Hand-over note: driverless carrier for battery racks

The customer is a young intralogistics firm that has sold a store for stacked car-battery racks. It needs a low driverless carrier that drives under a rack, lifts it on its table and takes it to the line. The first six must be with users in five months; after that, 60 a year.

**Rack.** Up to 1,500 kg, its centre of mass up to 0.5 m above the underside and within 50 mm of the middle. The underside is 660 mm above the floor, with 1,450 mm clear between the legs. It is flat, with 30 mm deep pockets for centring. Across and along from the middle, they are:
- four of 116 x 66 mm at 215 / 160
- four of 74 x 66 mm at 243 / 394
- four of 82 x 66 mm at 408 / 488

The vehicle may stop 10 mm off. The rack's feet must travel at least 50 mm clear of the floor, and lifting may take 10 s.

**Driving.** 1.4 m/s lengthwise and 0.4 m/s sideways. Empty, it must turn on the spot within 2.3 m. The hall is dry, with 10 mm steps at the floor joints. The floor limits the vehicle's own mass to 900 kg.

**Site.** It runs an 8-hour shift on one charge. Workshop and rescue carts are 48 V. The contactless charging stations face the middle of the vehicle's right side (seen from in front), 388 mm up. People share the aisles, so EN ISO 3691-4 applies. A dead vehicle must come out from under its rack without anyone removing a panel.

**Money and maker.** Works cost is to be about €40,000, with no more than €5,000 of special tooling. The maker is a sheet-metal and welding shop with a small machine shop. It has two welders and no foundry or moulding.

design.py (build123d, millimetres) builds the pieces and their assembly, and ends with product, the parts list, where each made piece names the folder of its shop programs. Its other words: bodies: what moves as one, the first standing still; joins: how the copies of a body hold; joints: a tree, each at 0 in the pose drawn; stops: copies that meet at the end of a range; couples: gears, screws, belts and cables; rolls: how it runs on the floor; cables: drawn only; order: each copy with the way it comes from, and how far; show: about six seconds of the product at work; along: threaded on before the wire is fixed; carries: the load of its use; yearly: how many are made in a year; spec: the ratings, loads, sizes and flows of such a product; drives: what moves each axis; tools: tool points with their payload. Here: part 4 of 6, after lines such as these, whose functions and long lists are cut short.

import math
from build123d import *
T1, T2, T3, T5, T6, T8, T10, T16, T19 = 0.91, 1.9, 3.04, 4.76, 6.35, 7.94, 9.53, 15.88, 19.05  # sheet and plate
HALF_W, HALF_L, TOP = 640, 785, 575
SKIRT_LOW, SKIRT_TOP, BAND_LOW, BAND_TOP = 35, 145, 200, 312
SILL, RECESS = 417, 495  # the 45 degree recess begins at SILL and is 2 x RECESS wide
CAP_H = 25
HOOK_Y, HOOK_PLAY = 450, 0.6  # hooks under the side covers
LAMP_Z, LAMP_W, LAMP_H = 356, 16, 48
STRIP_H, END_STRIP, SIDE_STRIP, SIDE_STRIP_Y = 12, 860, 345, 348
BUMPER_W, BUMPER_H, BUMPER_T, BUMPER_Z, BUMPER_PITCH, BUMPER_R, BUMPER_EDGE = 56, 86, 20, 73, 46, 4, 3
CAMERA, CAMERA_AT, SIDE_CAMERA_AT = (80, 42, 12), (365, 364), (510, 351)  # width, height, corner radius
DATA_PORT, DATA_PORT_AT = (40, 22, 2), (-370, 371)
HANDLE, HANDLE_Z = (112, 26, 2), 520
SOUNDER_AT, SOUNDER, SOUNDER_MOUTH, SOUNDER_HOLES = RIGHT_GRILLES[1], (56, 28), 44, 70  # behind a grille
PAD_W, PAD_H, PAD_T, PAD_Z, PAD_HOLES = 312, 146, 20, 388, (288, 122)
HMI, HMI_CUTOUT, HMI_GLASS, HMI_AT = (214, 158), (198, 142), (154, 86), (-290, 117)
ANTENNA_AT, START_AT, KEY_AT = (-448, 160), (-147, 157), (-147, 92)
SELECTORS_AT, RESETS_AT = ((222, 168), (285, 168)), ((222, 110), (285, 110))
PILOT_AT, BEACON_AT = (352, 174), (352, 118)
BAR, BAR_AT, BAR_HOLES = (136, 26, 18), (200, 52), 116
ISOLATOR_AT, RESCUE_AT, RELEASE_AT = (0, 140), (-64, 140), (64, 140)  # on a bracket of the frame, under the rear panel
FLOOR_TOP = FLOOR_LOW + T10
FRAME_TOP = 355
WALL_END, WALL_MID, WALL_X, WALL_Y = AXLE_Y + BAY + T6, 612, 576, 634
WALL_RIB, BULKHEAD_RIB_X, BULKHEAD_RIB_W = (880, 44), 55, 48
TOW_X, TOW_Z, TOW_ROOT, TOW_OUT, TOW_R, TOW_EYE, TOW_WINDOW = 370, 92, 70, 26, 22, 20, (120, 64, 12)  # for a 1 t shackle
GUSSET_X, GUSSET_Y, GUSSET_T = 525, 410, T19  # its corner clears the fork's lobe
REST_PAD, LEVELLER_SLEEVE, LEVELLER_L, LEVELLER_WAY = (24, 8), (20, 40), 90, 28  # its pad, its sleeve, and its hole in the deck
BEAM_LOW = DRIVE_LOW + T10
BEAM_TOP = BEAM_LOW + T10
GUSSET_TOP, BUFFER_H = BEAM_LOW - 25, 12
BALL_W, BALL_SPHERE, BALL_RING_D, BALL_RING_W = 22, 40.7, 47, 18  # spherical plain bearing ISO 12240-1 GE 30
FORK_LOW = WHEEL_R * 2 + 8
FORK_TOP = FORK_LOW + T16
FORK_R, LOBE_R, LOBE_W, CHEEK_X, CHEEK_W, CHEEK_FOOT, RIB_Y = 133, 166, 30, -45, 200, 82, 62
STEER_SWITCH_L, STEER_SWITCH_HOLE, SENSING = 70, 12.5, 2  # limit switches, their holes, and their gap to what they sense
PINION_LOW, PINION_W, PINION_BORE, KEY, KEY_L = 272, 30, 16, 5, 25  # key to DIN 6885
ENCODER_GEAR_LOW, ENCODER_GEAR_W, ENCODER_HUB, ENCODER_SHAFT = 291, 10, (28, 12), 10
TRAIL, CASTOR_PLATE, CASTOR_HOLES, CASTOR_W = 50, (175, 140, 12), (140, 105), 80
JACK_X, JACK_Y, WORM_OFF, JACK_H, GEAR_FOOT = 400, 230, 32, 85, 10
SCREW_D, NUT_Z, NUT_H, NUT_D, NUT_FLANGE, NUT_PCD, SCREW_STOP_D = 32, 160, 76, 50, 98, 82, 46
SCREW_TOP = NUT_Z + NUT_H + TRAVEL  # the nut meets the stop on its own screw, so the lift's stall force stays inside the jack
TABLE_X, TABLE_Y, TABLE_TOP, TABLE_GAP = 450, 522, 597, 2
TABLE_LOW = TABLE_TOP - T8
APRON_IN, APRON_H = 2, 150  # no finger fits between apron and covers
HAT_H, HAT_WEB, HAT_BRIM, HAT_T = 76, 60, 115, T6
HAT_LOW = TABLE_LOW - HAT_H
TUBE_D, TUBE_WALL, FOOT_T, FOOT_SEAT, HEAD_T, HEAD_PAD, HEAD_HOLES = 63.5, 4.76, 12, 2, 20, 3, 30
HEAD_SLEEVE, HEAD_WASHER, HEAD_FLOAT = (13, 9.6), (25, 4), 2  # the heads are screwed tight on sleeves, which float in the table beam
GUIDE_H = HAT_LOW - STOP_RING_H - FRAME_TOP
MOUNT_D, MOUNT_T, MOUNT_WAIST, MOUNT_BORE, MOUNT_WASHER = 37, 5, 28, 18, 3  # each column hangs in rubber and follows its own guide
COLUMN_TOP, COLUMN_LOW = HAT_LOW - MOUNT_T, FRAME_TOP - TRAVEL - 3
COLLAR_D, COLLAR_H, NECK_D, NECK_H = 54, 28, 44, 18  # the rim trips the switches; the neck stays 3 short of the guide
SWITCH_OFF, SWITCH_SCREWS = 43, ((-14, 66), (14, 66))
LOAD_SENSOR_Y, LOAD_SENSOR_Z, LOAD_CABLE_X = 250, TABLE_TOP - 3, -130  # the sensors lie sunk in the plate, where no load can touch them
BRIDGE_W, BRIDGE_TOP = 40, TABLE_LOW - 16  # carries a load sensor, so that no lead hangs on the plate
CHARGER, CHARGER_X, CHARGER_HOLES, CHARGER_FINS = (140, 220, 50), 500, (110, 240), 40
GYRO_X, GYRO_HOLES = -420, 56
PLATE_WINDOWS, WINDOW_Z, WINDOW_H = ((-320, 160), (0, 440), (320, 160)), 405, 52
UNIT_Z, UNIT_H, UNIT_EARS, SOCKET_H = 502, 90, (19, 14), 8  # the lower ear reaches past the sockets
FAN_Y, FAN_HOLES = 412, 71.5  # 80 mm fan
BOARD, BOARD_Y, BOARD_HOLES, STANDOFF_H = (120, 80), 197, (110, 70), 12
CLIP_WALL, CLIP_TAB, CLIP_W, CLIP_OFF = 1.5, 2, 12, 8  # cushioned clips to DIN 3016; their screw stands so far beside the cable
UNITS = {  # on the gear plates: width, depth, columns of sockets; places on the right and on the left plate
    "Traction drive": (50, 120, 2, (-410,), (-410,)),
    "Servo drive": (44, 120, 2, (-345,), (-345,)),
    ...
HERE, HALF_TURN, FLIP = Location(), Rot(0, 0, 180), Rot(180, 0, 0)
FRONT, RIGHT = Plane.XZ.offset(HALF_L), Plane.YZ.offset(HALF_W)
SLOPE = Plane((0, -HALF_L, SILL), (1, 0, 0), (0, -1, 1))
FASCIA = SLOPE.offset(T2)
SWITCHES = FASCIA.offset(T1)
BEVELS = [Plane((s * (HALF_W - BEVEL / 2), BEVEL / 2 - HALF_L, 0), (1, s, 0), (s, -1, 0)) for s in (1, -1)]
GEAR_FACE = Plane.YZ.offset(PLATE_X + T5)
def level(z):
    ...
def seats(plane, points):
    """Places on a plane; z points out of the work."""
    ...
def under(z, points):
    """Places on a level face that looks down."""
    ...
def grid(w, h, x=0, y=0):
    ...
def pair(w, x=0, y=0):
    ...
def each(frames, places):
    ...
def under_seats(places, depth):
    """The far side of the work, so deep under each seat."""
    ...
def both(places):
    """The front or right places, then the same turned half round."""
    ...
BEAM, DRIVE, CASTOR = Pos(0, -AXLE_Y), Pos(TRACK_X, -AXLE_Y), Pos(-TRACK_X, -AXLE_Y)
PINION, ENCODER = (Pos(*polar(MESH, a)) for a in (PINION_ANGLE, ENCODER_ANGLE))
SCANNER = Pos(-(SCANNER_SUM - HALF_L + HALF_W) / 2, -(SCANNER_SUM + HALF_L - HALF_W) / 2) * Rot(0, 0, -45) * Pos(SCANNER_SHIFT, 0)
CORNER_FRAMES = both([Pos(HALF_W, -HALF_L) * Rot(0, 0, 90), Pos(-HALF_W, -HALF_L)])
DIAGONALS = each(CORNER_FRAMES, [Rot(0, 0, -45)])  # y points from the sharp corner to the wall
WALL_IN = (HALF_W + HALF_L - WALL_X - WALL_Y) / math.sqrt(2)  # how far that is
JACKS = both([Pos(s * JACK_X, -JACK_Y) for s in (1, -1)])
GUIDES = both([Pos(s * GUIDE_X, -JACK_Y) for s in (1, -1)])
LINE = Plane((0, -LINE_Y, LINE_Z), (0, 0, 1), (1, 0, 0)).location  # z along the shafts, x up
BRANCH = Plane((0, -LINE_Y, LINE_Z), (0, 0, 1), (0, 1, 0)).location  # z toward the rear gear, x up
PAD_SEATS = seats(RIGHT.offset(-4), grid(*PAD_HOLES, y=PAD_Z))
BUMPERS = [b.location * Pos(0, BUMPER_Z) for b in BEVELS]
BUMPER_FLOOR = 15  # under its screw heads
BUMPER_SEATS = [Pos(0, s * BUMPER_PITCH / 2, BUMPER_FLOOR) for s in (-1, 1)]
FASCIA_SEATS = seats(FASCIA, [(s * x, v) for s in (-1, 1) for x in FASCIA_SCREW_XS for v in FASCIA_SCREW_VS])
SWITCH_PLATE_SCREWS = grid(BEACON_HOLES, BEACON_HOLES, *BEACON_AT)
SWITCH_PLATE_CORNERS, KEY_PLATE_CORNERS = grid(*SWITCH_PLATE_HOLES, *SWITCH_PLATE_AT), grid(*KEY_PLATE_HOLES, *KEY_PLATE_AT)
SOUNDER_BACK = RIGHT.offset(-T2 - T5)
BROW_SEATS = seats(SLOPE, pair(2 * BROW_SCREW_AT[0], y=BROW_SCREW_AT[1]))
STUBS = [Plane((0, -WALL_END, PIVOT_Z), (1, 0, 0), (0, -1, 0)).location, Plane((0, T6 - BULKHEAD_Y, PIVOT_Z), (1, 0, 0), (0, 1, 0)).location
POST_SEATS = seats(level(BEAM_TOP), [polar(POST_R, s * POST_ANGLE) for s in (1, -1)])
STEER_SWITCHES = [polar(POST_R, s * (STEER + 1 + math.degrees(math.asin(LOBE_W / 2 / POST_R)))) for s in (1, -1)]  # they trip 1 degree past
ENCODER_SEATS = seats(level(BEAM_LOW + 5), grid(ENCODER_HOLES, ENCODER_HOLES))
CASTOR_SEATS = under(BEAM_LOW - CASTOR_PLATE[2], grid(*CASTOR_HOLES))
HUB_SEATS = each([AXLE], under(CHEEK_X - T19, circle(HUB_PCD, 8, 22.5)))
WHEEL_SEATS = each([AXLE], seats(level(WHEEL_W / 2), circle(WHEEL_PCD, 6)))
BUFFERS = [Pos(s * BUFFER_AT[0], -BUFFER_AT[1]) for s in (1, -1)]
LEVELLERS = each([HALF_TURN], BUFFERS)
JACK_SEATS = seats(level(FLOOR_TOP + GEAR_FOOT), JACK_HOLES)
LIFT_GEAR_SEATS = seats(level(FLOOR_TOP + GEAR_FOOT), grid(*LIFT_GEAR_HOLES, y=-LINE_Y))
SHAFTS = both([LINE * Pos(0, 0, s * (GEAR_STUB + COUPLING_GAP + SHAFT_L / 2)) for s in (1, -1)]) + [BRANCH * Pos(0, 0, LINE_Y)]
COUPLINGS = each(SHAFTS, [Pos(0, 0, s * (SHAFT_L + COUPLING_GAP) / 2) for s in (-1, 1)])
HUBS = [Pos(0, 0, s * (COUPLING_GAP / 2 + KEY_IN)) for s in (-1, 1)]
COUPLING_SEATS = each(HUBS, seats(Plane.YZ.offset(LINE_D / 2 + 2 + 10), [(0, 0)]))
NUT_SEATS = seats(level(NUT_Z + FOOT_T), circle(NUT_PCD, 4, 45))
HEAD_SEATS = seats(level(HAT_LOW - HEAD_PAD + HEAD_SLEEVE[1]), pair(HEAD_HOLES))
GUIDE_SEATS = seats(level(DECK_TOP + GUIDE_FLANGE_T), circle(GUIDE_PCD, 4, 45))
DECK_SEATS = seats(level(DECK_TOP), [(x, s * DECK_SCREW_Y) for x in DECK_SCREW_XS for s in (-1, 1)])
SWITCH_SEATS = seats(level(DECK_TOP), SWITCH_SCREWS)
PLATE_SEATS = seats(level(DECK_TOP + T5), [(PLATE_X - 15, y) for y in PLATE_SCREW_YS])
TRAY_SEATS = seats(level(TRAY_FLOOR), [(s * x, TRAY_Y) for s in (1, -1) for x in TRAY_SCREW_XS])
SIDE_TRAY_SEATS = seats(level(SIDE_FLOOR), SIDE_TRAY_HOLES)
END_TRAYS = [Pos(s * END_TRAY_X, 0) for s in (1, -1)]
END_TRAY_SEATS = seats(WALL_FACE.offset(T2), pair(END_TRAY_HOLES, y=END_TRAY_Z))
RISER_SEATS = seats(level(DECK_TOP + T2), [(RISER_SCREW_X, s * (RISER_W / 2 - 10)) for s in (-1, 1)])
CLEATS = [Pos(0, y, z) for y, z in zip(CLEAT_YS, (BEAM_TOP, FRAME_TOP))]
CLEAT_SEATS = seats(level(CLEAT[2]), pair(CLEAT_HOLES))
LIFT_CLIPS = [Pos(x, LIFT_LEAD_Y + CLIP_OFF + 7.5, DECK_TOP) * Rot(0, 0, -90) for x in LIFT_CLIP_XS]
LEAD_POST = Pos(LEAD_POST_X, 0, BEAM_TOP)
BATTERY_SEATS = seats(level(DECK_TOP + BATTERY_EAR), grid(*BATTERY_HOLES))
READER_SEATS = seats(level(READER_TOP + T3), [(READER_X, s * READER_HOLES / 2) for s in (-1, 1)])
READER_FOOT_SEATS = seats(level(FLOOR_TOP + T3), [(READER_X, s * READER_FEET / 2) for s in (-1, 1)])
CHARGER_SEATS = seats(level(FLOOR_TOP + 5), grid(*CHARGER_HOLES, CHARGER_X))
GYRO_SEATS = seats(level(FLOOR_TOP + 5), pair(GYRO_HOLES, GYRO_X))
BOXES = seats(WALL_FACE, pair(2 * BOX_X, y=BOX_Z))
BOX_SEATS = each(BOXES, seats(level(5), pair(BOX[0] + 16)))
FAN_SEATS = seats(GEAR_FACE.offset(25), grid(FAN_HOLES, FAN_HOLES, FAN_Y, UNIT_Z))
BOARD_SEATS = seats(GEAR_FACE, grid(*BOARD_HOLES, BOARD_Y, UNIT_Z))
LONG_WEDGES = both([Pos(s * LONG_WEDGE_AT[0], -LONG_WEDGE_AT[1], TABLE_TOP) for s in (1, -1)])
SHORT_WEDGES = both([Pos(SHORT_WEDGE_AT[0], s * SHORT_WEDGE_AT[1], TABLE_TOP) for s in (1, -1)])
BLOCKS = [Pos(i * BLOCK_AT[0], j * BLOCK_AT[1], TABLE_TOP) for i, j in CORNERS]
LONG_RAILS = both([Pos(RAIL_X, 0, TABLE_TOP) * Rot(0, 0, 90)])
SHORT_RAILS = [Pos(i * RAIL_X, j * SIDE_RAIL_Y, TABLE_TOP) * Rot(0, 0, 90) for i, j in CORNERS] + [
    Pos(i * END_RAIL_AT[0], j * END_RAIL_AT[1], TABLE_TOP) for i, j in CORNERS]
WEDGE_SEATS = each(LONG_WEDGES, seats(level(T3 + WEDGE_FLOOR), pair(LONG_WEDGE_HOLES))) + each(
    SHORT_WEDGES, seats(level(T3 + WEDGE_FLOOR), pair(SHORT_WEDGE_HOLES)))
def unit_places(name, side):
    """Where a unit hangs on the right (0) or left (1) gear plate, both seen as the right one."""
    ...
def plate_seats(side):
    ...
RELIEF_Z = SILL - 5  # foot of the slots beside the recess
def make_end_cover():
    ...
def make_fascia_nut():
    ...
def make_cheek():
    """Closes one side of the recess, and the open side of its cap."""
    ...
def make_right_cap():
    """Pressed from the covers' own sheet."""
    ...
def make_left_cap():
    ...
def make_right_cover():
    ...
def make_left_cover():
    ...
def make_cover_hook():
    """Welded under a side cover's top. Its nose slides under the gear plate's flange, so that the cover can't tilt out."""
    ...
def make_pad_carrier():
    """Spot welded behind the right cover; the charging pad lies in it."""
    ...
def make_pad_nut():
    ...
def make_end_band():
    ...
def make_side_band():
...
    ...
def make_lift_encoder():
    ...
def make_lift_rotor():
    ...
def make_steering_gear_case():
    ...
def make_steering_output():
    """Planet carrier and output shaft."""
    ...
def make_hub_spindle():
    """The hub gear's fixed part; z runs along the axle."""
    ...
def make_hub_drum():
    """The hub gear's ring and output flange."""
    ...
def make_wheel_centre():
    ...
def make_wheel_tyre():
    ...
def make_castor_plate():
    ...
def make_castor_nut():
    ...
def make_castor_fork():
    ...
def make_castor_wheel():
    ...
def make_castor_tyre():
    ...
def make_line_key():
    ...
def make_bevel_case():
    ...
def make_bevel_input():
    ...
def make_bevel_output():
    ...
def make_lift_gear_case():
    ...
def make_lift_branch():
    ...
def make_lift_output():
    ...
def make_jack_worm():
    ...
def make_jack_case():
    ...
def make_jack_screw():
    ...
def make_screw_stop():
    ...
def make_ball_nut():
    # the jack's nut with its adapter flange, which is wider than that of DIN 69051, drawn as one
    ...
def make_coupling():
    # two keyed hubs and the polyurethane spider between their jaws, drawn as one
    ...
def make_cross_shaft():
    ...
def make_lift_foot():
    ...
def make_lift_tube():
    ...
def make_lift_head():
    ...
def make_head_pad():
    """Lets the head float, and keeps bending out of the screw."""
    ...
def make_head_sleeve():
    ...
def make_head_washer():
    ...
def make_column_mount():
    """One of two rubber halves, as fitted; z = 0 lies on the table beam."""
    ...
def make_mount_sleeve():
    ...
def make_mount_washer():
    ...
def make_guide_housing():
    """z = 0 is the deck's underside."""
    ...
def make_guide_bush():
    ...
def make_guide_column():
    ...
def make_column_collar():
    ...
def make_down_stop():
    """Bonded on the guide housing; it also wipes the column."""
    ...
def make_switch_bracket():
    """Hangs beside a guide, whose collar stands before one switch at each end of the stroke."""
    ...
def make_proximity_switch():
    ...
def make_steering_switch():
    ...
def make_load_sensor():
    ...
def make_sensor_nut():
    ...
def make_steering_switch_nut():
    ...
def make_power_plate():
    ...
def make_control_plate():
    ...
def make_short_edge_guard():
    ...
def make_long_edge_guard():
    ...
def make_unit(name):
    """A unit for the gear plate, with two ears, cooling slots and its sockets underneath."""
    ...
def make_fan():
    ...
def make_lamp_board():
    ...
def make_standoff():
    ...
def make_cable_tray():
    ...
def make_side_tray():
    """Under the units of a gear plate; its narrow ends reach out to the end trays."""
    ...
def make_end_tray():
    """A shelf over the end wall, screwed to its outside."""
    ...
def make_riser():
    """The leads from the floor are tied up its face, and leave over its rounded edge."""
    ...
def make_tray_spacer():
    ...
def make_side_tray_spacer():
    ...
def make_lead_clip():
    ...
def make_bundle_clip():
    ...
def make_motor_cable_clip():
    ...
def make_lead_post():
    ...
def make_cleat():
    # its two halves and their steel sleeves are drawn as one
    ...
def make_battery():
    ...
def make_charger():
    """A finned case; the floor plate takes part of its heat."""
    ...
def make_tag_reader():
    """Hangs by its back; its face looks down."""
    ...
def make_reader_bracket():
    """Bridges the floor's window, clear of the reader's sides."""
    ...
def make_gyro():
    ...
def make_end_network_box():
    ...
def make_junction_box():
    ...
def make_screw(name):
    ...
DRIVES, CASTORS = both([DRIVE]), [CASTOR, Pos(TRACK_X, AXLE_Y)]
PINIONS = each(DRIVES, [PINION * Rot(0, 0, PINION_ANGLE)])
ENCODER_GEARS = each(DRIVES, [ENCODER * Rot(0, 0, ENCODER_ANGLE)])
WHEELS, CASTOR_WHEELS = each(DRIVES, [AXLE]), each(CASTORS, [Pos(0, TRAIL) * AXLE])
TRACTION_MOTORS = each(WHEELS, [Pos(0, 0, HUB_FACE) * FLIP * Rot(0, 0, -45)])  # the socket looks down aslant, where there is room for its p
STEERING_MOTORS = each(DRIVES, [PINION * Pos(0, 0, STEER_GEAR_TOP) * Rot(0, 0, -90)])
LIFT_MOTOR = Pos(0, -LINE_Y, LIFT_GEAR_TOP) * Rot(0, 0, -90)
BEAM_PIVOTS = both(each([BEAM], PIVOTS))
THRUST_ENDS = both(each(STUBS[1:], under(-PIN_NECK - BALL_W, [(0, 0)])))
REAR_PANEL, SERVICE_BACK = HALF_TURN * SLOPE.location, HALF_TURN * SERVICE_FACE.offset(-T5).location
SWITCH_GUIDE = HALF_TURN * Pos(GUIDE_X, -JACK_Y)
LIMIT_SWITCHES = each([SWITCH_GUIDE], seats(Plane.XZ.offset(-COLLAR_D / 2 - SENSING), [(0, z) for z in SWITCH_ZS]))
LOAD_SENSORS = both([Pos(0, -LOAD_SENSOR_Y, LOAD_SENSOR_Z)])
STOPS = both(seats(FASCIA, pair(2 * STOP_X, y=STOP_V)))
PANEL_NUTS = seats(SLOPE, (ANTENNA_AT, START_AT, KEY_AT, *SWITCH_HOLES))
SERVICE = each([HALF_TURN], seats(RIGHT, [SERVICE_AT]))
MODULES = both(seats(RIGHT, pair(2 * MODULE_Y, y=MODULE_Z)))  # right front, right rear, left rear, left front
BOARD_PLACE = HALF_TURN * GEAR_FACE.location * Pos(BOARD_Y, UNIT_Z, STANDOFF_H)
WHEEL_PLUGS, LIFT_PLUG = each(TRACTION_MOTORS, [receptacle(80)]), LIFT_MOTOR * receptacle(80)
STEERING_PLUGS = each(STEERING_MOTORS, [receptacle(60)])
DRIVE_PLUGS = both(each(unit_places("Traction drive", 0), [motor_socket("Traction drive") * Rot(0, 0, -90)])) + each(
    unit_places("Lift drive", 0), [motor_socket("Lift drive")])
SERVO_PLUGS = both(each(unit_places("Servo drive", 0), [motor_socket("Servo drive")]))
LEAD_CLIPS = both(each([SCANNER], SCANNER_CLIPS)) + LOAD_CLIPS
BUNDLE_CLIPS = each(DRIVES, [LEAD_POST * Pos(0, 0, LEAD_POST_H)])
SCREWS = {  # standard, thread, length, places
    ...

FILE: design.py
    "Encoder screw": ("ISO4762", 4, 12, each(DRIVES, each([ENCODER], ENCODER_SEATS))),
    "Encoder set screw": ("ISO4026", 4, 10, each(ENCODER_GEARS, seats(Plane.YZ.offset(ENCODER_SHAFT / 2 + 9), [(0, ENCODER_GEAR_LOW - ENCODER_HUB[1] / 2)]))),
    "Hub screw": ("ISO4762", 8, 30, each(DRIVES, HUB_SEATS)),
    "Wheel screw": ("ISO4762", 10, 25, each(DRIVES, WHEEL_SEATS)),
    "Castor screw": ("ISO4762", 12, 40, each(CASTORS, CASTOR_SEATS)),
    "Jack bolt": ("ISO4762", 10, 20, each(JACKS, JACK_SEATS)),
    "Lift gear screw": ("ISO4762", 10, 20, both(LIFT_GEAR_SEATS)),
    "Coupling screw": ("ISO4026", 5, 10, each(COUPLINGS, COUPLING_SEATS)),
    "Stop screw": ("ISO4762", 12, 30, each(JACKS, [Pos(0, 0, SCREW_TOP + T10)])),
    "Ball nut screw": ("ISO4762", 6, 25, each(JACKS, NUT_SEATS)),
    "Head screw": ("ISO4762", 10, 30, each(each(JACKS, HEAD_SEATS), [Pos(0, 0, HEAD_WASHER[1])])),
    "Guide screw": ("ISO4762", 6, 18, each(GUIDES, GUIDE_SEATS)),
    "Column screw": ("ISO4762", 12, 40, each(GUIDES, [Pos(0, 0, HAT_LOW + HAT_T + MOUNT_T + MOUNT_WASHER)])),
    "Collar screw": ("ISO4762", 12, 45, each(GUIDES, under(COLUMN_LOW - COLLAR_H, [(0, 0)]))),
    "Deck screw": ("ISO4762", 6, 14, both(DECK_SEATS)),
    "Switch bracket screw": ("ISO4762", 5, 12, each([SWITCH_GUIDE], SWITCH_SEATS)),
    "Gear plate screw": ("ISO4762", 6, 12, both(PLATE_SEATS)),
    "Tray screw": ("ISO7380", 5, 30, TRAY_SEATS),
    "Side tray screw": ("ISO7380", 5, 16, both(SIDE_TRAY_SEATS)),
    "End tray screw": ("ISO7380", 5, 8, both(each(END_TRAYS, END_TRAY_SEATS))),
    "Riser screw": ("ISO7380", 5, 8, both(RISER_SEATS)),
    "Clip screw": ("ISO7380", 5, 8, each(LEAD_CLIPS + LIFT_CLIPS + BUNDLE_CLIPS, [Pos(0, 0, CLIP_TAB)])),
    "Cleat screw": ("ISO4762", 6, 40, each(CLEATS, CLEAT_SEATS)),
    "Battery screw": ("ISO4762", 8, 16, BATTERY_SEATS),
    "Charger screw": ("ISO4762", 6, 12, CHARGER_SEATS),
    "Sensor screw": ("ISO4762", 5, 12, READER_FOOT_SEATS + GYRO_SEATS),
    "Reader screw": ("ISO4762", 5, 10, READER_SEATS),
    "Box screw": ("ISO4762", 5, 10, both(BOX_SEATS)),
    "Unit screw": ("ISO4762", 4, 8, plate_seats(0) + each([HALF_TURN], plate_seats(1))),
    "Fan screw": ("ISO4762", 4, 30, both(FAN_SEATS)),
    "Board screw": ("ISO4762", 3, 6, each([BOARD_PLACE], seats(level(1.6), grid(*BOARD_HOLES)))),
}

PLACES = {
    # frame
    "Floor plate": [HERE], "Bulkhead": both([HERE]), "Frame wall": both([HERE]), "Side bracket": both([HERE]), "Deck": both([HERE]),
    "Gusset": both([Pos(0, 0, GUSSET_TOP - GUSSET_T / 2) * Rot(0, a, 0) for a in (0, 180)]),
    "Upper bracket": CORNER_FRAMES, "Lower bracket": CORNER_FRAMES,
    "Wall rib": both([Pos(0, -WALL_END, BAND_LOW)]), "Bulkhead rib": both([Pos(s * BULKHEAD_RIB_X, 0) for s in (1, -1)]),
    "Corner guard": each(DIAGONALS, [Pos(0, 0, BUMPER_Z)]), "Lifting lug": each(DIAGONALS, [Pos(0, WALL_IN, FRAME_TOP + T6)]),
    "Tow eye": both([Pos(s * TOW_X, -WALL_END, TOW_Z) for s in (1, -1)]),
    # beams, steering and wheels
    "Axle beam": both([BEAM]), "Pivot housing": BEAM_PIVOTS, "Pivot keeper": BEAM_PIVOTS,
    **{name: each(BEAM_PIVOTS, [Pos(0, 0, -BALL_RING_W / 2)]) for name in ("Pivot ring", "Pivot ball")},
    "Stub pin": both(STUBS[:1]), "Thrust pin": both(STUBS[1:]), "Thrust washer": THRUST_ENDS,
    "Rocker buffer": each(BUFFERS, [Pos(0, 0, GUSSET_TOP)]), "Rest pad": each(LEVELLERS, [Pos(0, 0, GUSSET_TOP)]),
    "Levelling sleeve": each(LEVELLERS, [Pos(0, 0, BEAM_TOP)]), "Levelling nut": each(LEVELLERS, [Pos(0, 0, BEAM_TOP + LEVELLER_SLEEVE[1])]),
    "Drive plate": DRIVES, "Slewing inner": DRIVES, "Slewing gear": DRIVES, "Fork plate": DRIVES, "Fork cheek": each(WHEELS, [Pos(0, 0, CHEEK_X)]),
    "Fork rib": each(DRIVES, [Pos(CHEEK_X - T19, s * RIB_Y, FORK_LOW) for s in (1, -1)]),
    "Slip rotor": DRIVES, "Slip stator": DRIVES, "Torque arm": DRIVES,
    "Stop post": each(each(DRIVES, POST_SEATS), [Pos(0, 0, -T10)]),
    "Steering switch": each(DRIVES, under(FORK_TOP + SENSING, STEER_SWITCHES)),
    "Steering switch nut": each(DRIVES, under(BEAM_LOW, STEER_SWITCHES) + seats(level(BEAM_TOP), STEER_SWITCHES)),
    "Steering gear case": each(DRIVES, [PINION]), "Steering output": PINIONS, "Key": PINIONS,
    "Steering stator": STEERING_MOTORS, "Steering feedback": STEERING_MOTORS, "Steering rotor": STEERING_MOTORS,
    "Pinion": each(PINIONS, [Pos(0, 0, PINION_LOW)]), "Pinion washer": each(PINIONS, [Pos(0, 0, PINION_LOW - 2)]),
    "Ring encoder": each(DRIVES, [ENCODER]), "Encoder shaft": ENCODER_GEARS, "Encoder gear": each(ENCODER_GEARS, [Pos(0, 0, ENCODER_GEAR_LOW)]),
    "Hub spindle": WHEELS, "Hub drum": WHEELS, "Wheel centre": WHEELS, "Wheel tyre": WHEELS,
    "Traction stator": TRACTION_MOTORS, "Traction brake": TRACTION_MOTORS, "Traction encoder": TRACTION_MOTORS, "Traction rotor": TRACTION_MOTORS,
    "Castor plate": CASTORS, "Castor fork": CASTORS, "Castor wheel": CASTOR_WHEELS, "Castor tyre": CASTOR_WHEELS,
    "Castor nut": each(CASTORS, seats(level(BEAM_TOP), grid(*CASTOR_HOLES))),
    # lift
    "Lift gear case": [HERE], "Lift output": [LINE], "Lift branch": [BRANCH],
    "Lift stator": [LIFT_MOTOR], "Lift brake": [LIFT_MOTOR], "Lift encoder": [LIFT_MOTOR], "Lift rotor": [LIFT_MOTOR],
    "Bevel case": [HALF_TURN], "Bevel output": [HALF_TURN * LINE], "Bevel input": [HALF_TURN * BRANCH],
    "Coupling": COUPLINGS, "Cross shaft": SHAFTS, "Line key": each(COUPLINGS, HUBS), "Screw stop": each(JACKS, [Pos(0, 0, SCREW_TOP)]),
    "Jack case": JACKS, "Jack worm": each(JACKS, [Pos(0, JACK_Y) * LINE]), "Jack screw": JACKS, "Ball nut": JACKS,
    "Lift foot": each(JACKS, [Pos(0, 0, NUT_Z)]), "Lift tube": each(JACKS, [Pos(0, 0, NUT_Z + FOOT_T - FOOT_SEAT)]),
    "Lift head": each(JACKS, [Pos(0, 0, HAT_LOW - HEAD_PAD - HEAD_T)]), "Head pad": each(JACKS, [Pos(0, 0, HAT_LOW)]),
    "Head sleeve": each(JACKS, HEAD_SEATS), "Head washer": each(JACKS, HEAD_SEATS),
    "Column mount": each(GUIDES, [Pos(0, 0, HAT_LOW) * FLIP, Pos(0, 0, HAT_LOW + HAT_T)]),
    "Mount sleeve": each(GUIDES, [Pos(0, 0, COLUMN_TOP)]), "Mount washer": each(GUIDES, [Pos(0, 0, HAT_LOW + HAT_T + MOUNT_T)]),
    "Guide housing": each(GUIDES, [Pos(0, 0, FRAME_TOP)]),
    "Guide bush": each(GUIDES, [Pos(0, 0, FRAME_TOP), Pos(0, 0, FRAME_TOP + GUIDE_H) * FLIP]),
    "Guide column": each(GUIDES, [Pos(0, 0, COLUMN_LOW)]), "Column collar": each(GUIDES, [Pos(0, 0, COLUMN_LOW)]), "Down stop": GUIDES,
    "Switch bracket": [SWITCH_GUIDE], "Proximity switch": LIMIT_SWITCHES, "Load sensor": LOAD_SENSORS,
    "Sensor nut": each(LIMIT_SWITCHES, [Pos(0, 0, COLLAR_D / 2 + SENSING - SWITCH_OFF - T5) * FLIP]) + each(LOAD_SENSORS, [Pos(0, 0, BRIDGE_TOP - LOAD_SENSOR_Z)]),
    # table
    "Table beam": both([Pos(0, -JACK_Y)]), "Sensor bridge": both([HERE]), "Table plate": [HERE],
    "Side apron": both(seats(Plane.YZ.offset(TABLE_X - APRON_IN), [(0, TABLE_LOW)])),
    "End apron": both(seats(Plane.XZ.offset(TABLE_Y - APRON_IN), [(0, TABLE_LOW)])),
    "Long seat": LONG_WEDGES, "Long wedge": each(LONG_WEDGES, [Pos(0, 0, T3)]),
    "Short seat": SHORT_WEDGES, "Short wedge": each(SHORT_WEDGES, [Pos(0, 0, T3)]),
    "Wedge sleeve": WEDGE_SEATS, "Corner block": BLOCKS, "Long wear strip": LONG_RAILS, "Short wear strip": SHORT_RAILS,
    # skirt, band and covers
    "End skirt": [HERE], "Rear skirt": [HALF_TURN], "Skirt ledge": both([HERE]), "Right skirt": both([HERE]), "Left skirt": both([HERE]),
    "Bumper": both(BUMPERS),
    "Bumper sleeve": both(each(BUMPERS, BUMPER_SEATS)), "Bumper nut": both(under_seats(each(BUMPERS, BUMPER_SEATS), BUMPER_FLOOR + T3)),
    "End band": both([HERE]), "Side band": both([Pos(HALF_W - T2 / 2, 0) * turn for turn in (HERE, HALF_TURN)]),
    "End strip": both(seats(FRONT, [(0, BAND_TOP)])), "Side strip": both(seats(RIGHT, pair(2 * SIDE_STRIP_Y, y=BAND_TOP))),
    "Corner lamp": both([b.location * Pos(0, LAMP_Z) for b in BEVELS]),
    "End cover": both([HERE]), "Cheek": both([Plane((s * (RECESS + T2 / 2), -HALF_L, RELIEF_Z), (0, 1, 0), (1, 0, 0)).location for s in (1, -1)]),
    "Right cap": both([Pos(HALF_W, -HALF_L, TOP - CAP_H)]), "Left cap": both([Pos(-HALF_W, -HALF_L, TOP - CAP_H)]),
    "Camera": both(seats(FRONT, [CAMERA_AT])) + seats(RIGHT, [SIDE_CAMERA_AT]), "Data port": both(seats(FRONT, [DATA_PORT_AT])),
    "Right cover": [HERE], "Left cover": [HALF_TURN], "Pad carrier": [HERE], "Charging pad": seats(RIGHT, [(0, PAD_Z)]),
    "Cover hook": both([Pos(0, s * HOOK_Y) for s in (-1, 1)]), "Pad nut": under_seats(PAD_SEATS, PAD_T - 4 + T2),
    "Handle": both(seats(RIGHT, [(0, HANDLE_Z)])), "Direction lamp": [MODULES[1], MODULES[2] * HALF_TURN],
    "Sounder plate": [HERE], "Sounder": seats(SOUNDER_BACK, [SOUNDER_AT]),
    "Battery gauge": MODULES[3:], "Service socket": SERVICE,
    # control panel
    "Screen fascia": [SLOPE.location], "Switch fascia": [SLOPE.location], "Middle fascia": [SLOPE.location],
    "Isolator fascia": [REAR_PANEL], "Isolator bracket": [HALF_TURN], "Isolator": [SERVICE_BACK], "Isolator handle": [SERVICE_BACK],

    "Rescue socket": [SERVICE_BACK * Pos(*RESCUE_AT, T5)], "Brake release": [SERVICE_BACK * Pos(*RELEASE_AT, T5)],
    "Key plate": [FASCIA.location], "Plate corner nut": each(seats(SLOPE, SWITCH_PLATE_CORNERS + KEY_PLATE_CORNERS), [FLIP]),
    "Rear fascia": [REAR_PANEL * turn for turn in (HERE, Pos(0, 0, T2) * Rot(0, 180, 0))],
    "Switch plate": [FASCIA.location], "Touch panel": seats(FASCIA, [HMI_AT]), "Touch glass": seats(FASCIA, [HMI_AT]), "Panel clamp": seats(FASCIA, [HMI_AT]),
    "Stop collar": STOPS, "Stop mushroom": STOPS, "Antenna": seats(FASCIA, [ANTENNA_AT]), "Start button": seats(SWITCHES, [START_AT]),
    "Selector": seats(SWITCHES, (KEY_AT, *SELECTORS_AT)), "Reset button": seats(SWITCHES, RESETS_AT),
    "Pilot lamp": seats(SWITCHES, [PILOT_AT]), "Beacon": seats(SWITCHES, [BEACON_AT]), "Lamp bar": seats(FASCIA, [BAR_AT]),
    "Fascia nut": both(under_seats(FASCIA_SEATS, 2 * T2) + under_seats(BROW_SEATS, T2)),
    "Lamp bar nut": each(seats(SLOPE, pair(BAR_HOLES, *BAR_AT) + SWITCH_PLATE_SCREWS), [FLIP]),
    "Ring nut": each(each(STOPS, [Pos(0, 0, -T2)]) + PANEL_NUTS + [SERVICE_BACK * Pos(*at) for at in (RESCUE_AT, RELEASE_AT)]
                     + each(SERVICE, [Pos(0, 0, -T2)]), [FLIP]),
    # sensors and electrics
    "Scanner": both([SCANNER]), "Scanner hood": both([SCANNER]), "Scanner display": both([SCANNER]), "Scanner bracket": both([SCANNER]),
    "Battery": [HERE], "Tag reader": [HERE], "Reader bracket": [HERE], "Gyro": [Pos(GYRO_X, 0, FLOOR_TOP)],
    "Cable bush": both([Pos(LOAD_CABLE_X, -JACK_Y, HAT_LOW) * FLIP]),
    "Lift plug": [LIFT_PLUG], "Angled plug": WHEEL_PLUGS + DRIVE_PLUGS, "Steering plug": STEERING_PLUGS, "Servo plug": SERVO_PLUGS,
    "Side tray": both([HERE]), "End tray": both(END_TRAYS), "Riser": both([HERE]), "Tray spacer": TRAY_SEATS, "Side tray spacer": both(SIDE_TRAY_SEATS),
    "Short edge guard": both(seats(GEAR_FACE, [(y, WINDOW_Z) for y, _ in PLATE_WINDOWS[::2]])), "Long edge guard": both(seats(GEAR_FACE, [(0, WINDOW_Z)])),
    "Lead clip": LEAD_CLIPS, "Bundle clip": BUNDLE_CLIPS, "Motor cable clip": LIFT_CLIPS, "Lead post": each(DRIVES, [LEAD_POST]), "Cleat": CLEATS,
    "Charger": [Pos(CHARGER_X, 0, FLOOR_TOP)],
    "Power plate": [HERE], "Control plate": [HALF_TURN], "Cable tray": [HERE], "Fan": both(seats(GEAR_FACE, [(FAN_Y, UNIT_Z)])),
    "Lamp board": [BOARD_PLACE], "Standoff": each([HALF_TURN], BOARD_SEATS),
    "End network box": both(BOXES[:1]), "Junction box": both(BOXES[1:]),
    **{name: unit_places(name, 0) + each([HALF_TURN], unit_places(name, 1)) for name in UNITS},
    **{name: screw[3] for name, screw in SCREWS.items()},
}


def put(name, piece):
    return [place * piece for place in PLACES[name]]


if __name__ == "__main__":
    assembly = Compound(children=[
        *put("Floor plate", make_floor_plate()),  # Floor plate
        *put("Bulkhead", make_bulkhead()),  # Bulkhead
        *put("Frame wall", make_frame_wall()),  # Frame wall
        *put("Side bracket", make_side_bracket()),  # Side bracket
        *put("Deck", make_deck()),  # Deck
        *put("Gusset", make_gusset()),  # Gusset
        *put("Upper bracket", make_upper_bracket()),  # Upper bracket
        *put("Lower bracket", make_lower_bracket()),  # Lower bracket
        *put("Wall rib", make_wall_rib()),  # Wall rib
        *put("Bulkhead rib", make_bulkhead_rib()),  # Bulkhead rib
        *put("Corner guard", make_corner_guard()),  # Corner guard
        *put("Lifting lug", make_lifting_lug()),  # Lifting lug
        *put("Tow eye", make_tow_eye()),  # Tow eye
        *put("Axle beam", make_axle_beam()),  # Axle beam
        *put("Pivot housing", make_pivot_housing()),  # Pivot housing
        *put("Pivot keeper", make_pivot_keeper()),  # Pivot keeper
        *put("Pivot ring", make_pivot_ring()),  # Pivot ring
        *put("Pivot ball", make_pivot_ball()),  # Pivot ball
        *put("Stub pin", make_stub_pin()),  # Stub pin
        *put("Thrust pin", make_thrust_pin()),  # Thrust pin
        *put("Thrust washer", make_thrust_washer()),  # Thrust washer
        *put("Rocker buffer", make_rocker_buffer()),  # Rocker buffer
        *put("Levelling nut", make_levelling_nut()),  # Levelling nut
        *put("Levelling sleeve", make_levelling_sleeve()),  # Levelling sleeve
        *put("Rest pad", make_rest_pad()),  # Rest pad
        *put("Drive plate", make_drive_plate()),  # Drive plate
        *put("Slewing inner", make_slewing_inner()),  # Slewing inner
        *put("Slewing gear", make_slewing_gear()),  # Slewing gear
        *put("Fork plate", make_fork_plate()),  # Fork plate
        *put("Fork cheek", make_fork_cheek()),  # Fork cheek
        *put("Fork rib", make_fork_rib()),  # Fork rib
        *put("Slip rotor", make_slip_rotor()),  # Slip rotor
        *put("Slip stator", make_slip_stator()),  # Slip stator
        *put("Torque arm", make_torque_arm()),  # Torque arm
        *put("Stop post", make_stop_post()),  # Stop post
        *put("Steering switch", make_steering_switch()),  # Steering switch
        *put("Steering switch nut", make_steering_switch_nut()),  # Steering switch nut
        *put("Steering gear case", make_steering_gear_case()),  # Steering gear case
        *put("Steering output", make_steering_output()),  # Steering output
        *put("Key", make_key()),  # Key
        *put("Steering stator", make_steering_stator()),  # Steering stator
        *put("Steering feedback", make_steering_feedback()),  # Steering feedback
        *put("Steering rotor", make_steering_rotor()),  # Steering rotor
        *put("Pinion", make_pinion()),  # Pinion
        *put("Pinion washer", make_pinion_washer()),  # Pinion washer
        *put("Ring encoder", make_ring_encoder()),  # Ring encoder
        *put("Encoder shaft", make_encoder_shaft()),  # Encoder shaft
        *put("Encoder gear", make_encoder_gear()),  # Encoder gear
        *put("Hub spindle", make_hub_spindle()),  # Hub spindle
        *put("Hub drum", make_hub_drum()),  # Hub drum
        *put("Wheel centre", make_wheel_centre()),  # Wheel centre
        *put("Wheel tyre", make_wheel_tyre()),  # Wheel tyre
        *put("Traction stator", make_traction_stator()),  # Traction stator
        *put("Traction brake", make_traction_brake()),  # Traction brake
        *put("Traction encoder", make_traction_encoder()),  # Traction encoder
        *put("Traction rotor", make_traction_rotor()),  # Traction rotor
        *put("Castor plate", make_castor_plate()),  # Castor plate
        *put("Castor fork", make_castor_fork()),  # Castor fork
        *put("Castor wheel", make_castor_wheel()),  # Castor wheel
        *put("Castor tyre", make_castor_tyre()),  # Castor tyre
        *put("Castor nut", make_castor_nut()),  # Castor nut
        *put("Lift gear case", make_lift_gear_case()),  # Lift gear case
        *put("Lift output", make_lift_output()),  # Lift output
        *put("Lift branch", make_lift_branch()),  # Lift branch
        *put("Lift stator", make_lift_stator()),  # Lift stator
        *put("Lift brake", make_lift_brake()),  # Lift brake
        *put("Lift encoder", make_lift_encoder()),  # Lift encoder
        *put("Lift rotor", make_lift_rotor()),  # Lift rotor
        *put("Bevel case", make_bevel_case()),  # Bevel case
        *put("Bevel output", make_bevel_output()),  # Bevel output
        *put("Bevel input", make_bevel_input()),  # Bevel input
        *put("Coupling", make_coupling()),  # Coupling
        *put("Cross shaft", make_cross_shaft()),  # Cross shaft
        *put("Line key", make_line_key()),  # Line key
        *put("Jack case", make_jack_case()),  # Jack case
        *put("Jack worm", make_jack_worm()),  # Jack worm
        *put("Jack screw", make_jack_screw()),  # Jack screw
        *put("Ball nut", make_ball_nut()),  # Ball nut
        *put("Screw stop", make_screw_stop()),  # Screw stop
        *put("Lift foot", make_lift_foot()),  # Lift foot
        *put("Lift tube", make_lift_tube()),  # Lift tube
        *put("Lift head", make_lift_head()),  # Lift head
        *put("Head pad", make_head_pad()),  # Head pad
        *put("Head sleeve", make_head_sleeve()),  # Head sleeve
        *put("Head washer", make_head_washer()),  # Head washer
        *put("Guide housing", make_guide_housing()),  # Guide housing
        *put("Guide bush", make_guide_bush()),  # Guide bush
        *put("Guide column", make_guide_column()),  # Guide column
        *put("Column mount", make_column_mount()),  # Column mount
        *put("Mount sleeve", make_mount_sleeve()),  # Mount sleeve
        *put("Mount washer", make_mount_washer()),  # Mount washer
        *put("Column collar", make_column_collar()),  # Column collar
        *put("Down stop", make_down_stop()),  # Down stop
        *put("Switch bracket", make_switch_bracket()),  # Switch bracket
        *put("Proximity switch", make_proximity_switch()),  # Proximity switch
        *put("Load sensor", make_load_sensor()),  # Load sensor
        *put("Sensor nut", make_sensor_nut()),  # Sensor nut
        *put("Table beam", make_table_beam()),  # Table beam
        *put("Sensor bridge", make_sensor_bridge()),  # Sensor bridge
        *put("Table plate", make_table_plate()),  # Table plate
        *put("Side apron", make_side_apron()),  # Side apron
        *put("End apron", make_end_apron()),  # End apron
        *put("Long seat", make_long_seat()),  # Long seat
        *put("Long wedge", make_long_wedge()),  # Long wedge
        *put("Short seat", make_short_seat()),  # Short seat
        *put("Short wedge", make_short_wedge()),  # Short wedge
        *put("Wedge sleeve", make_wedge_sleeve()),  # Wedge sleeve
        *put("Corner block", make_corner_block()),  # Corner block
        *put("Long wear strip", make_long_wear_strip()),  # Long wear strip
        *put("Short wear strip", make_short_wear_strip()),  # Short wear strip
        *put("End skirt", make_end_skirt()),  # End skirt
        *put("Rear skirt", make_rear_skirt()),  # Rear skirt
        *put("Skirt ledge", make_skirt_ledge()),  # Skirt ledge
        *put("Right skirt", make_right_skirt()),  # Right skirt
        *put("Left skirt", make_left_skirt()),  # Left skirt
        *put("Bumper", make_bumper()),  # Bumper
        *put("Bumper sleeve", make_bumper_sleeve()),  # Bumper sleeve
        *put("Bumper nut", make_bumper_nut()),  # Bumper nut
        *put("End band", make_end_band()),  # End band
        *put("Side band", make_side_band()),  # Side band
        *put("End strip", make_end_strip()),  # End strip
        *put("Side strip", make_side_strip()),  # Side strip
        *put("Corner lamp", make_corner_lamp()),  # Corner lamp
        *put("End cover", make_end_cover()),  # End cover
        *put("Cheek", make_cheek()),  # Cheek
        *put("Right cap", make_right_cap()),  # Right cap
        *put("Left cap", make_left_cap()),  # Left cap
        *put("Camera", make_camera()),  # Camera
        *put("Data port", make_data_port()),  # Data port
        *put("Right cover", make_right_cover()),  # Right cover
        *put("Left cover", make_left_cover()),  # Left cover
        *put("Pad carrier", make_pad_carrier()),  # Pad carrier
        *put("Charging pad", make_charging_pad()),  # Charging pad
        *put("Cover hook", make_cover_hook()),  # Cover hook
        *put("Pad nut", make_pad_nut()),  # Pad nut
        *put("Handle", make_handle()),  # Handle
        *put("Sounder", make_sounder()),  # Sounder
        *put("Sounder plate", make_sounder_plate()),  # Sounder plate
        *put("Direction lamp", make_direction_lamp()),  # Direction lamp
        *put("Battery gauge", make_battery_gauge()),  # Battery gauge
        *put("Service socket", make_service_socket()),  # Service socket
        *put("Screen fascia", make_screen_fascia()),  # Screen fascia
        *put("Switch fascia", make_switch_fascia()),  # Switch fascia
        *put("Middle fascia", make_middle_fascia()),  # Middle fascia
        *put("Isolator fascia", make_isolator_fascia()),  # Isolator fascia
        *put("Isolator bracket", make_isolator_bracket()),  # Isolator bracket
        *put("Isolator", make_isolator()),  # Isolator
        *put("Isolator handle", make_isolator_handle()),  # Isolator handle
        *put("Rescue socket", make_rescue_socket()),  # Rescue socket
        *put("Brake release", make_brake_release()),  # Brake release
        *put("Rear fascia", make_rear_fascia()),  # Rear fascia
        *put("Switch plate", make_switch_plate()),  # Switch plate
        *put("Key plate", make_key_plate()),  # Key plate
        *put("Plate corner nut", make_plate_corner_nut()),  # Plate corner nut
        *put("Touch panel", make_touch_panel()),  # Touch panel
        *put("Touch glass", make_touch_glass()),  # Touch glass
        *put("Panel clamp", make_panel_clamp()),  # Panel clamp
        *put("Stop collar", make_stop_collar()),  # Stop collar
        *put("Stop mushroom", make_stop_mushroom()),  # Stop mushroom
        *put("Antenna", make_antenna()),  # Antenna
        *put("Start button", make_start_button()),  # Start button
        *put("Selector", make_selector()),  # Selector
        *put("Reset button", make_reset_button()),  # Reset button
        *put("Pilot lamp", make_pilot_lamp()),  # Pilot lamp
        *put("Beacon", make_beacon()),  # Beacon
        *put("Lamp bar", make_lamp_bar()),  # Lamp bar
        *put("Fascia nut", make_fascia_nut()),  # Fascia nut
        *put("Lamp bar nut", make_lamp_bar_nut()),  # Lamp bar nut
        *put("Ring nut", make_ring_nut()),  # Ring nut
        *put("Scanner", make_scanner()),  # Scanner
        *put("Scanner hood", make_scanner_hood()),  # Scanner hood
        *put("Scanner display", make_scanner_display()),  # Scanner display
        *put("Scanner bracket", make_scanner_bracket()),  # Scanner bracket
        *put("Battery", make_battery()),  # Battery
        *put("Tag reader", make_tag_reader()),  # Tag reader
        *put("Reader bracket", make_reader_bracket()),  # Reader bracket
        *put("Gyro", make_gyro()),  # Gyro
        *put("Cable bush", make_cable_bush()),  # Cable bush
        *put("Charger", make_charger()),  # Charger
        *put("Power plate", make_power_plate()),  # Power plate
        *put("Control plate", make_control_plate()),  # Control plate
        *put("Cable tray", make_cable_tray()),  # Cable tray
        *put("Side tray", make_side_tray()),  # Side tray
        *put("End tray", make_end_tray()),  # End tray
        *put("Riser", make_riser()),  # Riser
        *put("Tray spacer", make_tray_spacer()),  # Tray spacer
        *put("Side tray spacer", make_side_tray_spacer()),  # Side tray spacer
        *put("Short edge guard", make_short_edge_guard()),  # Short edge guard
        *put("Long edge guard", make_long_edge_guard()),  # Long edge guard
        *put("Lead clip", make_lead_clip()),  # Lead clip
        *put("Bundle clip", make_bundle_clip()),  # Bundle clip
        *put("Motor cable clip", make_motor_cable_clip()),  # Motor cable clip
        *put("Lead post", make_lead_post()),  # Lead post
        *put("Cleat", make_cleat()),  # Cleat
        *put("Lift plug", make_lift_plug()),  # Lift plug
        *put("Angled plug", make_angled_plug()),  # Angled plug
        *put("Steering plug", make_steering_plug()),  # Steering plug
        *put("Servo plug", make_servo_plug()),  # Servo plug
        *put("Fan", make_fan()),  # Fan
        *put("Lamp board", make_lamp_board()),  # Lamp board
        *put("Standoff", make_standoff()),  # Standoff
        *put("Junction box", make_junction_box()),  # Junction box
        *put("End network box", make_end_network_box()),  # End network box
        *put("Traction drive", make_unit("Traction drive")),  # Traction drive
        *put("Servo drive", make_unit("Servo drive")),  # Servo drive
        *put("Lift drive", make_unit("Lift drive")),  # Lift drive
        *put("Bus block", make_unit("Bus block")),  # Bus block
        *put("Contactor", make_unit("Contactor")),  # Contactor
        *put("Main fuse", make_unit("Main fuse")),  # Main fuse
        *put("Converter", make_unit("Converter")),  # Converter
        *put("Safety controller", make_unit("Safety controller")),  # Safety controller
        *put("Terminal block", make_unit("Terminal block")),  # Terminal block
        *put("Computer", make_unit("Computer")),  # Computer
        *put("Network switch", make_unit("Network switch")),  # Network switch
        *put("Radio", make_unit("Radio")),  # Radio
        *put("End skirt screw", make_screw("End skirt screw")),  # End skirt screw
        *put("Side skirt screw", make_screw("Side skirt screw")),  # Side skirt screw
        *put("Skirt foot screw", make_screw("Skirt foot screw")),  # Skirt foot screw
        *put("Bumper screw", make_screw("Bumper screw")),  # Bumper screw
        *put("End band screw", make_screw("End band screw")),  # End band screw
        *put("Side band screw", make_screw("Side band screw")),  # Side band screw
        *put("End cover screw", make_screw("End cover screw")),  # End cover screw
        *put("Side cover screw", make_screw("Side cover screw")),  # Side cover screw
        *put("Module screw", make_screw("Module screw")),  # Module screw
        *put("Pad screw", make_screw("Pad screw")),  # Pad screw
        *put("Fascia screw", make_screw("Fascia screw")),  # Fascia screw
        *put("Lamp bar screw", make_screw("Lamp bar screw")),  # Lamp bar screw
        *put("Switch plate screw", make_screw("Switch plate screw")),  # Switch plate screw
        *put("Plate corner screw", make_screw("Plate corner screw")),  # Plate corner screw
        *put("Brow screw", make_screw("Brow screw")),  # Brow screw
        *put("Isolator screw", make_screw("Isolator screw")),  # Isolator screw
        *put("Isolator bracket screw", make_screw("Isolator bracket screw")),  # Isolator bracket screw
        *put("Sounder screw", make_screw("Sounder screw")),  # Sounder screw
        *put("Panel clamp screw", make_screw("Panel clamp screw")),  # Panel clamp screw
        *put("Scanner screw", make_screw("Scanner screw")),  # Scanner screw
        *put("Scanner wall screw", make_screw("Scanner wall screw")),  # Scanner wall screw
        *put("Table screw", make_screw("Table screw")),  # Table screw
        *put("Wedge screw", make_screw("Wedge screw")),  # Wedge screw
        *put("Block screw", make_screw("Block screw")),  # Block screw
        *put("Wear strip screw", make_screw("Wear strip screw")),  # Wear strip screw
        *put("Stub screw", make_screw("Stub screw")),  # Stub screw
        *put("Housing screw", make_screw("Housing screw")),  # Housing screw
        *put("Thrust screw", make_screw("Thrust screw")),  # Thrust screw
        *put("Rear beam screw", make_screw("Rear beam screw")),  # Rear beam screw
        *put("Drive plate screw", make_screw("Drive plate screw")),  # Drive plate screw
        *put("Inner ring screw", make_screw("Inner ring screw")),  # Inner ring screw
        *put("Outer ring screw", make_screw("Outer ring screw")),  # Outer ring screw
        *put("Slip ring screw", make_screw("Slip ring screw")),  # Slip ring screw
        *put("Torque arm screw", make_screw("Torque arm screw")),  # Torque arm screw
        *put("Post screw", make_screw("Post screw")),  # Post screw
        *put("Steering gear screw", make_screw("Steering gear screw")),  # Steering gear screw
        *put("Pinion screw", make_screw("Pinion screw")),  # Pinion screw
        *put("Encoder screw", make_screw("Encoder screw")),  # Encoder screw
        *put("Encoder set screw", make_screw("Encoder set screw")),  # Encoder set screw
        *put("Hub screw", make_screw("Hub screw")),  # Hub screw
        *put("Wheel screw", make_screw("Wheel screw")),  # Wheel screw
        *put("Castor screw", make_screw("Castor screw")),  # Castor screw
        *put("Jack bolt", make_screw("Jack bolt")),  # Jack bolt
        *put("Lift gear screw", make_screw("Lift gear screw")),  # Lift gear screw
        *put("Coupling screw", make_screw("Coupling screw")),  # Coupling screw
        *put("Stop screw", make_screw("Stop screw")),  # Stop screw
        *put("Ball nut screw", make_screw("Ball nut screw")),  # Ball nut screw
        *put("Head screw", make_screw("Head screw")),  # Head screw
        *put("Guide screw", make_screw("Guide screw")),  # Guide screw
        *put("Column screw", make_screw("Column screw")),  # Column screw
        *put("Collar screw", make_screw("Collar screw")),  # Collar screw
        *put("Deck screw", make_screw("Deck screw")),  # Deck screw
        *put("Switch bracket screw", make_screw("Switch bracket screw")),  # Switch bracket screw
        *put("Gear plate screw", make_screw("Gear plate screw")),  # Gear plate screw
        *put("Tray screw", make_screw("Tray screw")),  # Tray screw
        *put("Side tray screw", make_screw("Side tray screw")),  # Side tray screw
        *put("End tray screw", make_screw("End tray screw")),  # End tray screw
        *put("Riser screw", make_screw("Riser screw")),  # Riser screw
        *put("Clip screw", make_screw("Clip screw")),  # Clip screw
        *put("Cleat screw", make_screw("Cleat screw")),  # Cleat screw
        *put("Battery screw", make_screw("Battery screw")),  # Battery screw
        *put("Charger screw", make_screw("Charger screw")),  # Charger screw
        *put("Sensor screw", make_screw("Sensor screw")),  # Sensor screw
        *put("Reader screw", make_screw("Reader screw")),  # Reader screw
        *put("Box screw", make_screw("Box screw")),  # Box screw
        *put("Unit screw", make_screw("Unit screw")),  # Unit screw
        *put("Fan screw", make_screw("Fan screw")),  # Fan screw
        *put("Board screw", make_screw("Board screw")),  # Board screw
    ])


# ================================================================ the product
def copies(*names):
    return [f"{name}-{k + 1}" for name in names for k in range(len(PLACES[name]))]


def share(k, parts, *names):
    """The k-th of so many equal shares of each piece's copies."""
    return [copy for name in names for n in [len(PLACES[name]) // parts] for copy in copies(name)[k * n:(k + 1) * n]]


def one(name, k=0):
    return f"{name}-{k + 1}"


def place_of(copy):
    name, number = copy.rsplit("-", 1)
    return PLACES[name][int(number) - 1]


def listed(vector):
    return [round(v, 3) for v in vector]


def spot(place, *point):
    return listed((place * Pos(*point)).position)


def heading(place, *way):
    return listed((place * Pos(*way)).position - place.position)


YELLOW, BLACK, ZINC, STAINLESS = "#f5c400 paint", "#1b1b1d paint", "zinc steel", "stainless steel"
S235, S355, DC01, ALUMINIUM = "mild steel S235", "structural steel S355", "steel DC01", "aluminium 5052-H32"
MADE = [  # material, finish, pieces
    (S355, YELLOW, ("Floor plate", "Gusset", "Table plate", "Bulkhead", "Frame wall", "Deck", "Wall rib", "Bulkhead rib", "Corner guard",
                    "Lifting lug", "Tow eye")),
    (S235, YELLOW, ("Side bracket", "Upper bracket", "Lower bracket")),
    (DC01, YELLOW, ("End cover", "Cheek", "Right cap", "Left cap", "Right cover", "Left cover", "Pad carrier", "Cover hook")),
    (DC01, BLACK, ("End band", "Side band")),
    (S235, BLACK, ("End skirt", "Skirt ledge", "Right skirt", "Left skirt", "Table beam", "Side apron", "End apron", "Scanner bracket",
                   "Sensor bridge", "Rear skirt", "Isolator bracket")),
    (S355, BLACK, ("Axle beam", "Fork plate", "Fork cheek", "Fork rib")),
    (S355, ZINC, ("Lift foot", "Lift tube", "Lift head", "Column collar", "Screw stop", "Drive plate")),
    (S235, ZINC, ("Switch bracket", "Pivot keeper", "Sounder plate", "Reader bracket")),
    (DC01, ZINC, ("Cable tray", "Panel clamp", "Side tray", "End tray", "Riser")),
    ("steel C45", "blackened steel", ("Stub pin", "Thrust pin", "Pivot housing", "Cross shaft", "Stop post")),
    ("case-hardening steel 16MnCr5", "steel", ("Pinion",)),
    ("hardened shaft steel", "steel", ("Guide column",)),
    ("phosphor bronze", "bronze", ("Guide bush",)),
    ("aluminium 6061-T6", "aluminium", ("Guide housing",)),
    (ALUMINIUM, "aluminium", ("Power plate", "Control plate")),
    (ALUMINIUM, BLACK, ("Screen fascia", "Middle fascia", "Switch fascia", "Rear fascia", "Isolator fascia")),
    (ALUMINIUM, "#2e2e33 paint", ("Switch plate", "Key plate")),
    ("stainless steel 304", STAINLESS, ("Long seat", "Short seat", "Long wear strip", "Short wear strip", "Torque arm")),
    ("aluminium 7075-T6", "aluminium", ("Corner block",)),
    ("acetal (POM)", "#303236 plastic", ("Long wedge", "Short wedge")),
    ("acetal (POM)", "black plastic", ("Bumper",)),
    ("acetal (POM)", "white plastic", ("Encoder gear",)),
    ("rubber NBR", "black rubber", ("Head pad",)),
    ("FR4", "green plastic", ("Lamp board",)),
]
GREY, DARK, WHITE, CASE = "#9aa0a6 plastic", "black plastic", "white plastic", "#3a3d42 paint"
BOUGHT = {  # what is sold as one unit: its parts, each with finish and grams
    "four-point slewing bearing 168 x 282, sealed, outer teeth m3 z92": {"Slewing inner": ("steel", 3000), "Slewing gear": ("steel", 4400)},
    "wheel drive: servo motor 48 V 1 kW 3.2 Nm, 6 Nm spring brake, safety encoder, planetary hub gearbox 25:1 on taper roller bearings": {
        "Hub spindle": ("steel", 3600), "Hub drum": ("steel", 4400), "Traction stator": (CASE, 2300), "Traction brake": ("steel", 750),
        "Traction encoder": (DARK, 180), "Traction rotor": ("steel", 1100)},
    "drive wheel 250 x 80, polyurethane on cast iron, 1200 kg": {"Wheel centre": ("cast iron", 5200), "Wheel tyre": ("#8a5a3c rubber", 1950)},
    "slip ring for servo motors, 4 x 40 A and 8 signal ways, with two leads": {"Slip rotor": ("aluminium", 700), "Slip stator": ("aluminium", 900)},
    "spherical plain bearing GE 30 UK-2RS, 30 x 47 x 22, maintenance-free": {"Pivot ring": ("steel", 80), "Pivot ball": ("steel", 80)},
    "heavy washer 10.5 x 34 x 4": {"Thrust washer": (ZINC, 26)},
    "steering gearmotor: servo motor 48 V 400 W 1.27 Nm, encoder, planetary gearbox 30:1": {
        "Steering gear case": ("steel", 1100), "Steering output": ("steel", 600), "Steering stator": (CASE, 850),
        "Steering feedback": (DARK, 250), "Steering rotor": ("steel", 380)},
    "absolute multi-turn safety encoder 24 V, 10 mm shaft": {"Ring encoder": ("aluminium", 260), "Encoder shaft": (STAINLESS, 35)},
    "swivel castor 250 x 80, polyurethane, 1400 kg, plate 175 x 140": {
        "Castor plate": (ZINC, 3000), "Castor fork": (ZINC, 4000), "Castor wheel": ("cast iron", 5500), "Castor tyre": ("#8a5a3c rubber", 1950)},
    "lift gearmotor: servo motor 48 V 1 kW 3.2 Nm, 6 Nm spring brake, multi-turn encoder, three-output bevel gearbox 5:1": {
        "Lift gear case": ("aluminium", 1700), "Lift output": ("steel", 520), "Lift branch": ("steel", 100), "Lift stator": (CASE, 2300),
        "Lift brake": ("steel", 750), "Lift encoder": (DARK, 180), "Lift rotor": ("steel", 1100)},
    "twin-output bevel gearbox 1:1, 30 Nm": {"Bevel case": ("aluminium", 1700), "Bevel output": ("steel", 520), "Bevel input": ("steel", 100)},
    "screw jack 25 kN: worm gearbox 5:1, ball screw 32 x 10 with flanged nut": {
        "Jack case": ("#35506b paint", 4300), "Jack worm": ("steel", 210), "Jack screw": ("steel", 2150), "Ball nut": ("steel", 1350)},
    "flexible jaw coupling 40 x 66, 17 Nm, keyed bores 14": {"Coupling": ("aluminium", 180)},
    "parallel key DIN 6885 A 5 x 5 x 20": {"Line key": ("steel", 4)},
    "parallel key DIN 6885 A 5 x 5 x 25": {"Key": ("steel", 5)},
    "large washer 5.5 x 22 x 2": {"Pinion washer": (ZINC, 6)},
    "rubber buffer 40 x 12, M10 stud": {"Rocker buffer": ("black rubber", 45)},
    "polyurethane buffer ring 60 x 38 x 16": {"Down stop": ("#c9812a rubber", 30)},
    "inductive proximity switch M12 x 1, range 4 mm, 24 V": {"Proximity switch": (STAINLESS, 25)},
    "inductive proximity switch M12 x 1, long, range 4 mm, 24 V": {"Steering switch": (STAINLESS, 32)},
    "diffuse photoelectric sensor M12 x 1, range 2 to 300 mm, 24 V": {"Load sensor": (STAINLESS, 25)},
    "hardened rest pad, 24 across flats x 8, M10 stud": {"Rest pad": ("blackened steel", 37)},
    "steel spacer sleeve 20 x 13 x 40": {"Levelling sleeve": (ZINC, 57)},
    "aluminium spacer 12 x 5.3 x 20": {"Tray spacer": ("aluminium", 5)},
    "aluminium spacer 12 x 5.3 x 8": {"Side tray spacer": ("aluminium", 2)},
    "hex standoff M5 x 50, male-female": {"Lead post": (ZINC, 33)},
    "cushioned cable clip DIN 3016, 5 mm": {"Lead clip": (ZINC, 4)},
    "cushioned cable clip DIN 3016, 9 mm": {"Bundle clip": (ZINC, 5)},
    "cushioned cable clip DIN 3016, 15 mm": {"Motor cable clip": (ZINC, 8)},
    "split cable cleat, five ways for 11 to 12 mm, with steel sleeves": {"Cleat": (DARK, 90)},
    "edge protection ring, EPDM, for a window 160 x 52 in 5 mm plate": {"Short edge guard": ("black rubber", 15)},
    "edge protection ring, EPDM, for a window 440 x 52 in 5 mm plate": {"Long edge guard": ("black rubber", 35)},
    "hybrid motor plug M23, keyed, 30 A, straight": {"Lift plug": ("aluminium", 110)},
    "hybrid motor plug M23, keyed, 30 A, angled": {"Angled plug": ("aluminium", 160)},
    "hybrid motor plug M17, keyed, 14 A, straight": {"Steering plug": ("aluminium", 55)},
    "hybrid motor plug M17, keyed, 14 A, angled": {"Servo plug": ("aluminium", 85)},
    "thin nut M12 x 1": {"Sensor nut": (ZINC, 4)},
    "thin lock nut M12 x 1": {"Steering switch nut": (ZINC, 4)},

    "headed steel sleeve 8 x 6.2 x 20": {"Wedge sleeve": (ZINC, 3)},
    "headed steel sleeve 8 x 5.2 x 15": {"Bumper sleeve": (ZINC, 3)},
    "steel spacer sleeve 13 x 10.2 x 9.6": {"Head sleeve": (ZINC, 4)},
    "heavy washer DIN 7349 10.5 x 25 x 4": {"Head washer": (ZINC, 13)},
    "flanged rubber mount 37 x 18, NBR 70": {"Column mount": ("black rubber", 6)},
    "steel sleeve for rubber mounts 18 x 12.2 x 16.4": {"Mount sleeve": (ZINC, 18)},
    "large washer ISO 7093 13 x 37 x 3": {"Mount washer": (ZINC, 22)},
    "split rubber cable bush 18 x 7 for 5 mm": {"Cable bush": ("black rubber", 3)},
    "safety laser scanner 275 degrees, 24 V 7 W": {"Scanner": (DARK, 1000), "Scanner hood": ("#0c0c10 plastic", 140), "Scanner display": ("#18d060 plastic", 10)},
    "touch panel 7 inch, 24 V 6 W": {"Touch panel": ("#8d96a0 plastic", 720), "Touch glass": ("#dcebf5 plastic", 60)},
    "emergency stop button 22 mm, two NC contacts": {"Stop collar": ("#f7d000 plastic", 55), "Stop mushroom": ("#e01525 plastic", 20)},
    "WLAN dome antenna, M22 stud": {"Antenna": (DARK, 110)},
    "push button 22 mm, green, 24 V": {"Start button": ("#12a85a plastic", 30)},
    "push button 22 mm, stainless ring, 24 V": {"Reset button": (STAINLESS, 35)},
    "selector switch 22 mm, 24 V": {"Selector": (DARK, 35)},
    "LED pilot lamp 22 mm, 24 V 0.5 W": {"Pilot lamp": (WHITE, 25)},
    "LED beacon 22 mm, amber, 24 V 1 W": {"Beacon": ("#f29a0c plastic", 70)},
    "LED status bar 24 V 2 W": {"Lamp bar": (GREY, 70)},
    "Ethernet service socket 22 mm": {"Service socket": ("#3a2420 plastic", 30)},
    "supply socket 22 mm, two poles, 48 V 30 A, touch-proof, with cap": {"Rescue socket": (DARK, 30)},
    "key selector switch 22 mm, two NO contacts, 24 V": {"Brake release": (DARK, 45)},
    "battery isolator switch, two poles, 48 V 200 A, lockable": {"Isolator": (DARK, 480), "Isolator handle": ("#e01525 plastic", 30)},
    "ring nut M22 x 1.5": {"Ring nut": (DARK, 3)},
    "depth camera 24 V 3 W, self-adhesive rim": {"Camera": (DARK, 120)},
    "infrared data transceiver 24 V 1 W, self-adhesive rim": {"Data port": (DARK, 35)},
    "LED marker lamp 24 V 1 W, self-adhesive rim": {"Corner lamp": (WHITE, 25)},
    "LED light strip 860, 24 V 8 W, self-adhesive": {"End strip": ("#e4e2d6 plastic", 260)},
    "LED light strip 345, 24 V 3 W, self-adhesive": {"Side strip": ("#e4e2d6 plastic", 105)},
    "LED direction lamp 24 V 2 W": {"Direction lamp": ("#38160f plastic", 190)},
    "sounder 24 V 2 W": {"Sounder": (DARK, 150)},
    "battery gauge display with CAN input, 24 V 1 W": {"Battery gauge": ("#34343a plastic", 280)},
    "recessed pull 112 x 26, self-adhesive rim": {"Handle": (DARK, 45)},
    "inductive charging pad, receiver, 3 kW": {"Charging pad": ("#1d2f96 plastic", 2600)},
    "LiFePO4 battery pack 48 V 120 Ah with BMS protection, CAN, fuse, thermistor, plug and fused charging port": {"Battery": (CASE, 56000)},
    "RFID tag reader 24 V 2 W": {"Tag reader": ("#e0b010 plastic", 300)},
    "gyro sensor 24 V 1 W": {"Gyro": ("aluminium", 80)},
    "axial fan 80 x 25, 24 V 2 W": {"Fan": (DARK, 85)},
    "hex standoff M3 x 12, male-female": {"Standoff": ("brass", 3)},
    "Ethernet switch, 9 sockets M12 for data and 24 V, 3 W": {"End network box": (GREY, 650)},
    "junction box with Ethernet input and output module, 16 sockets M12, 24 V 2 W": {"Junction box": (GREY, 700)},
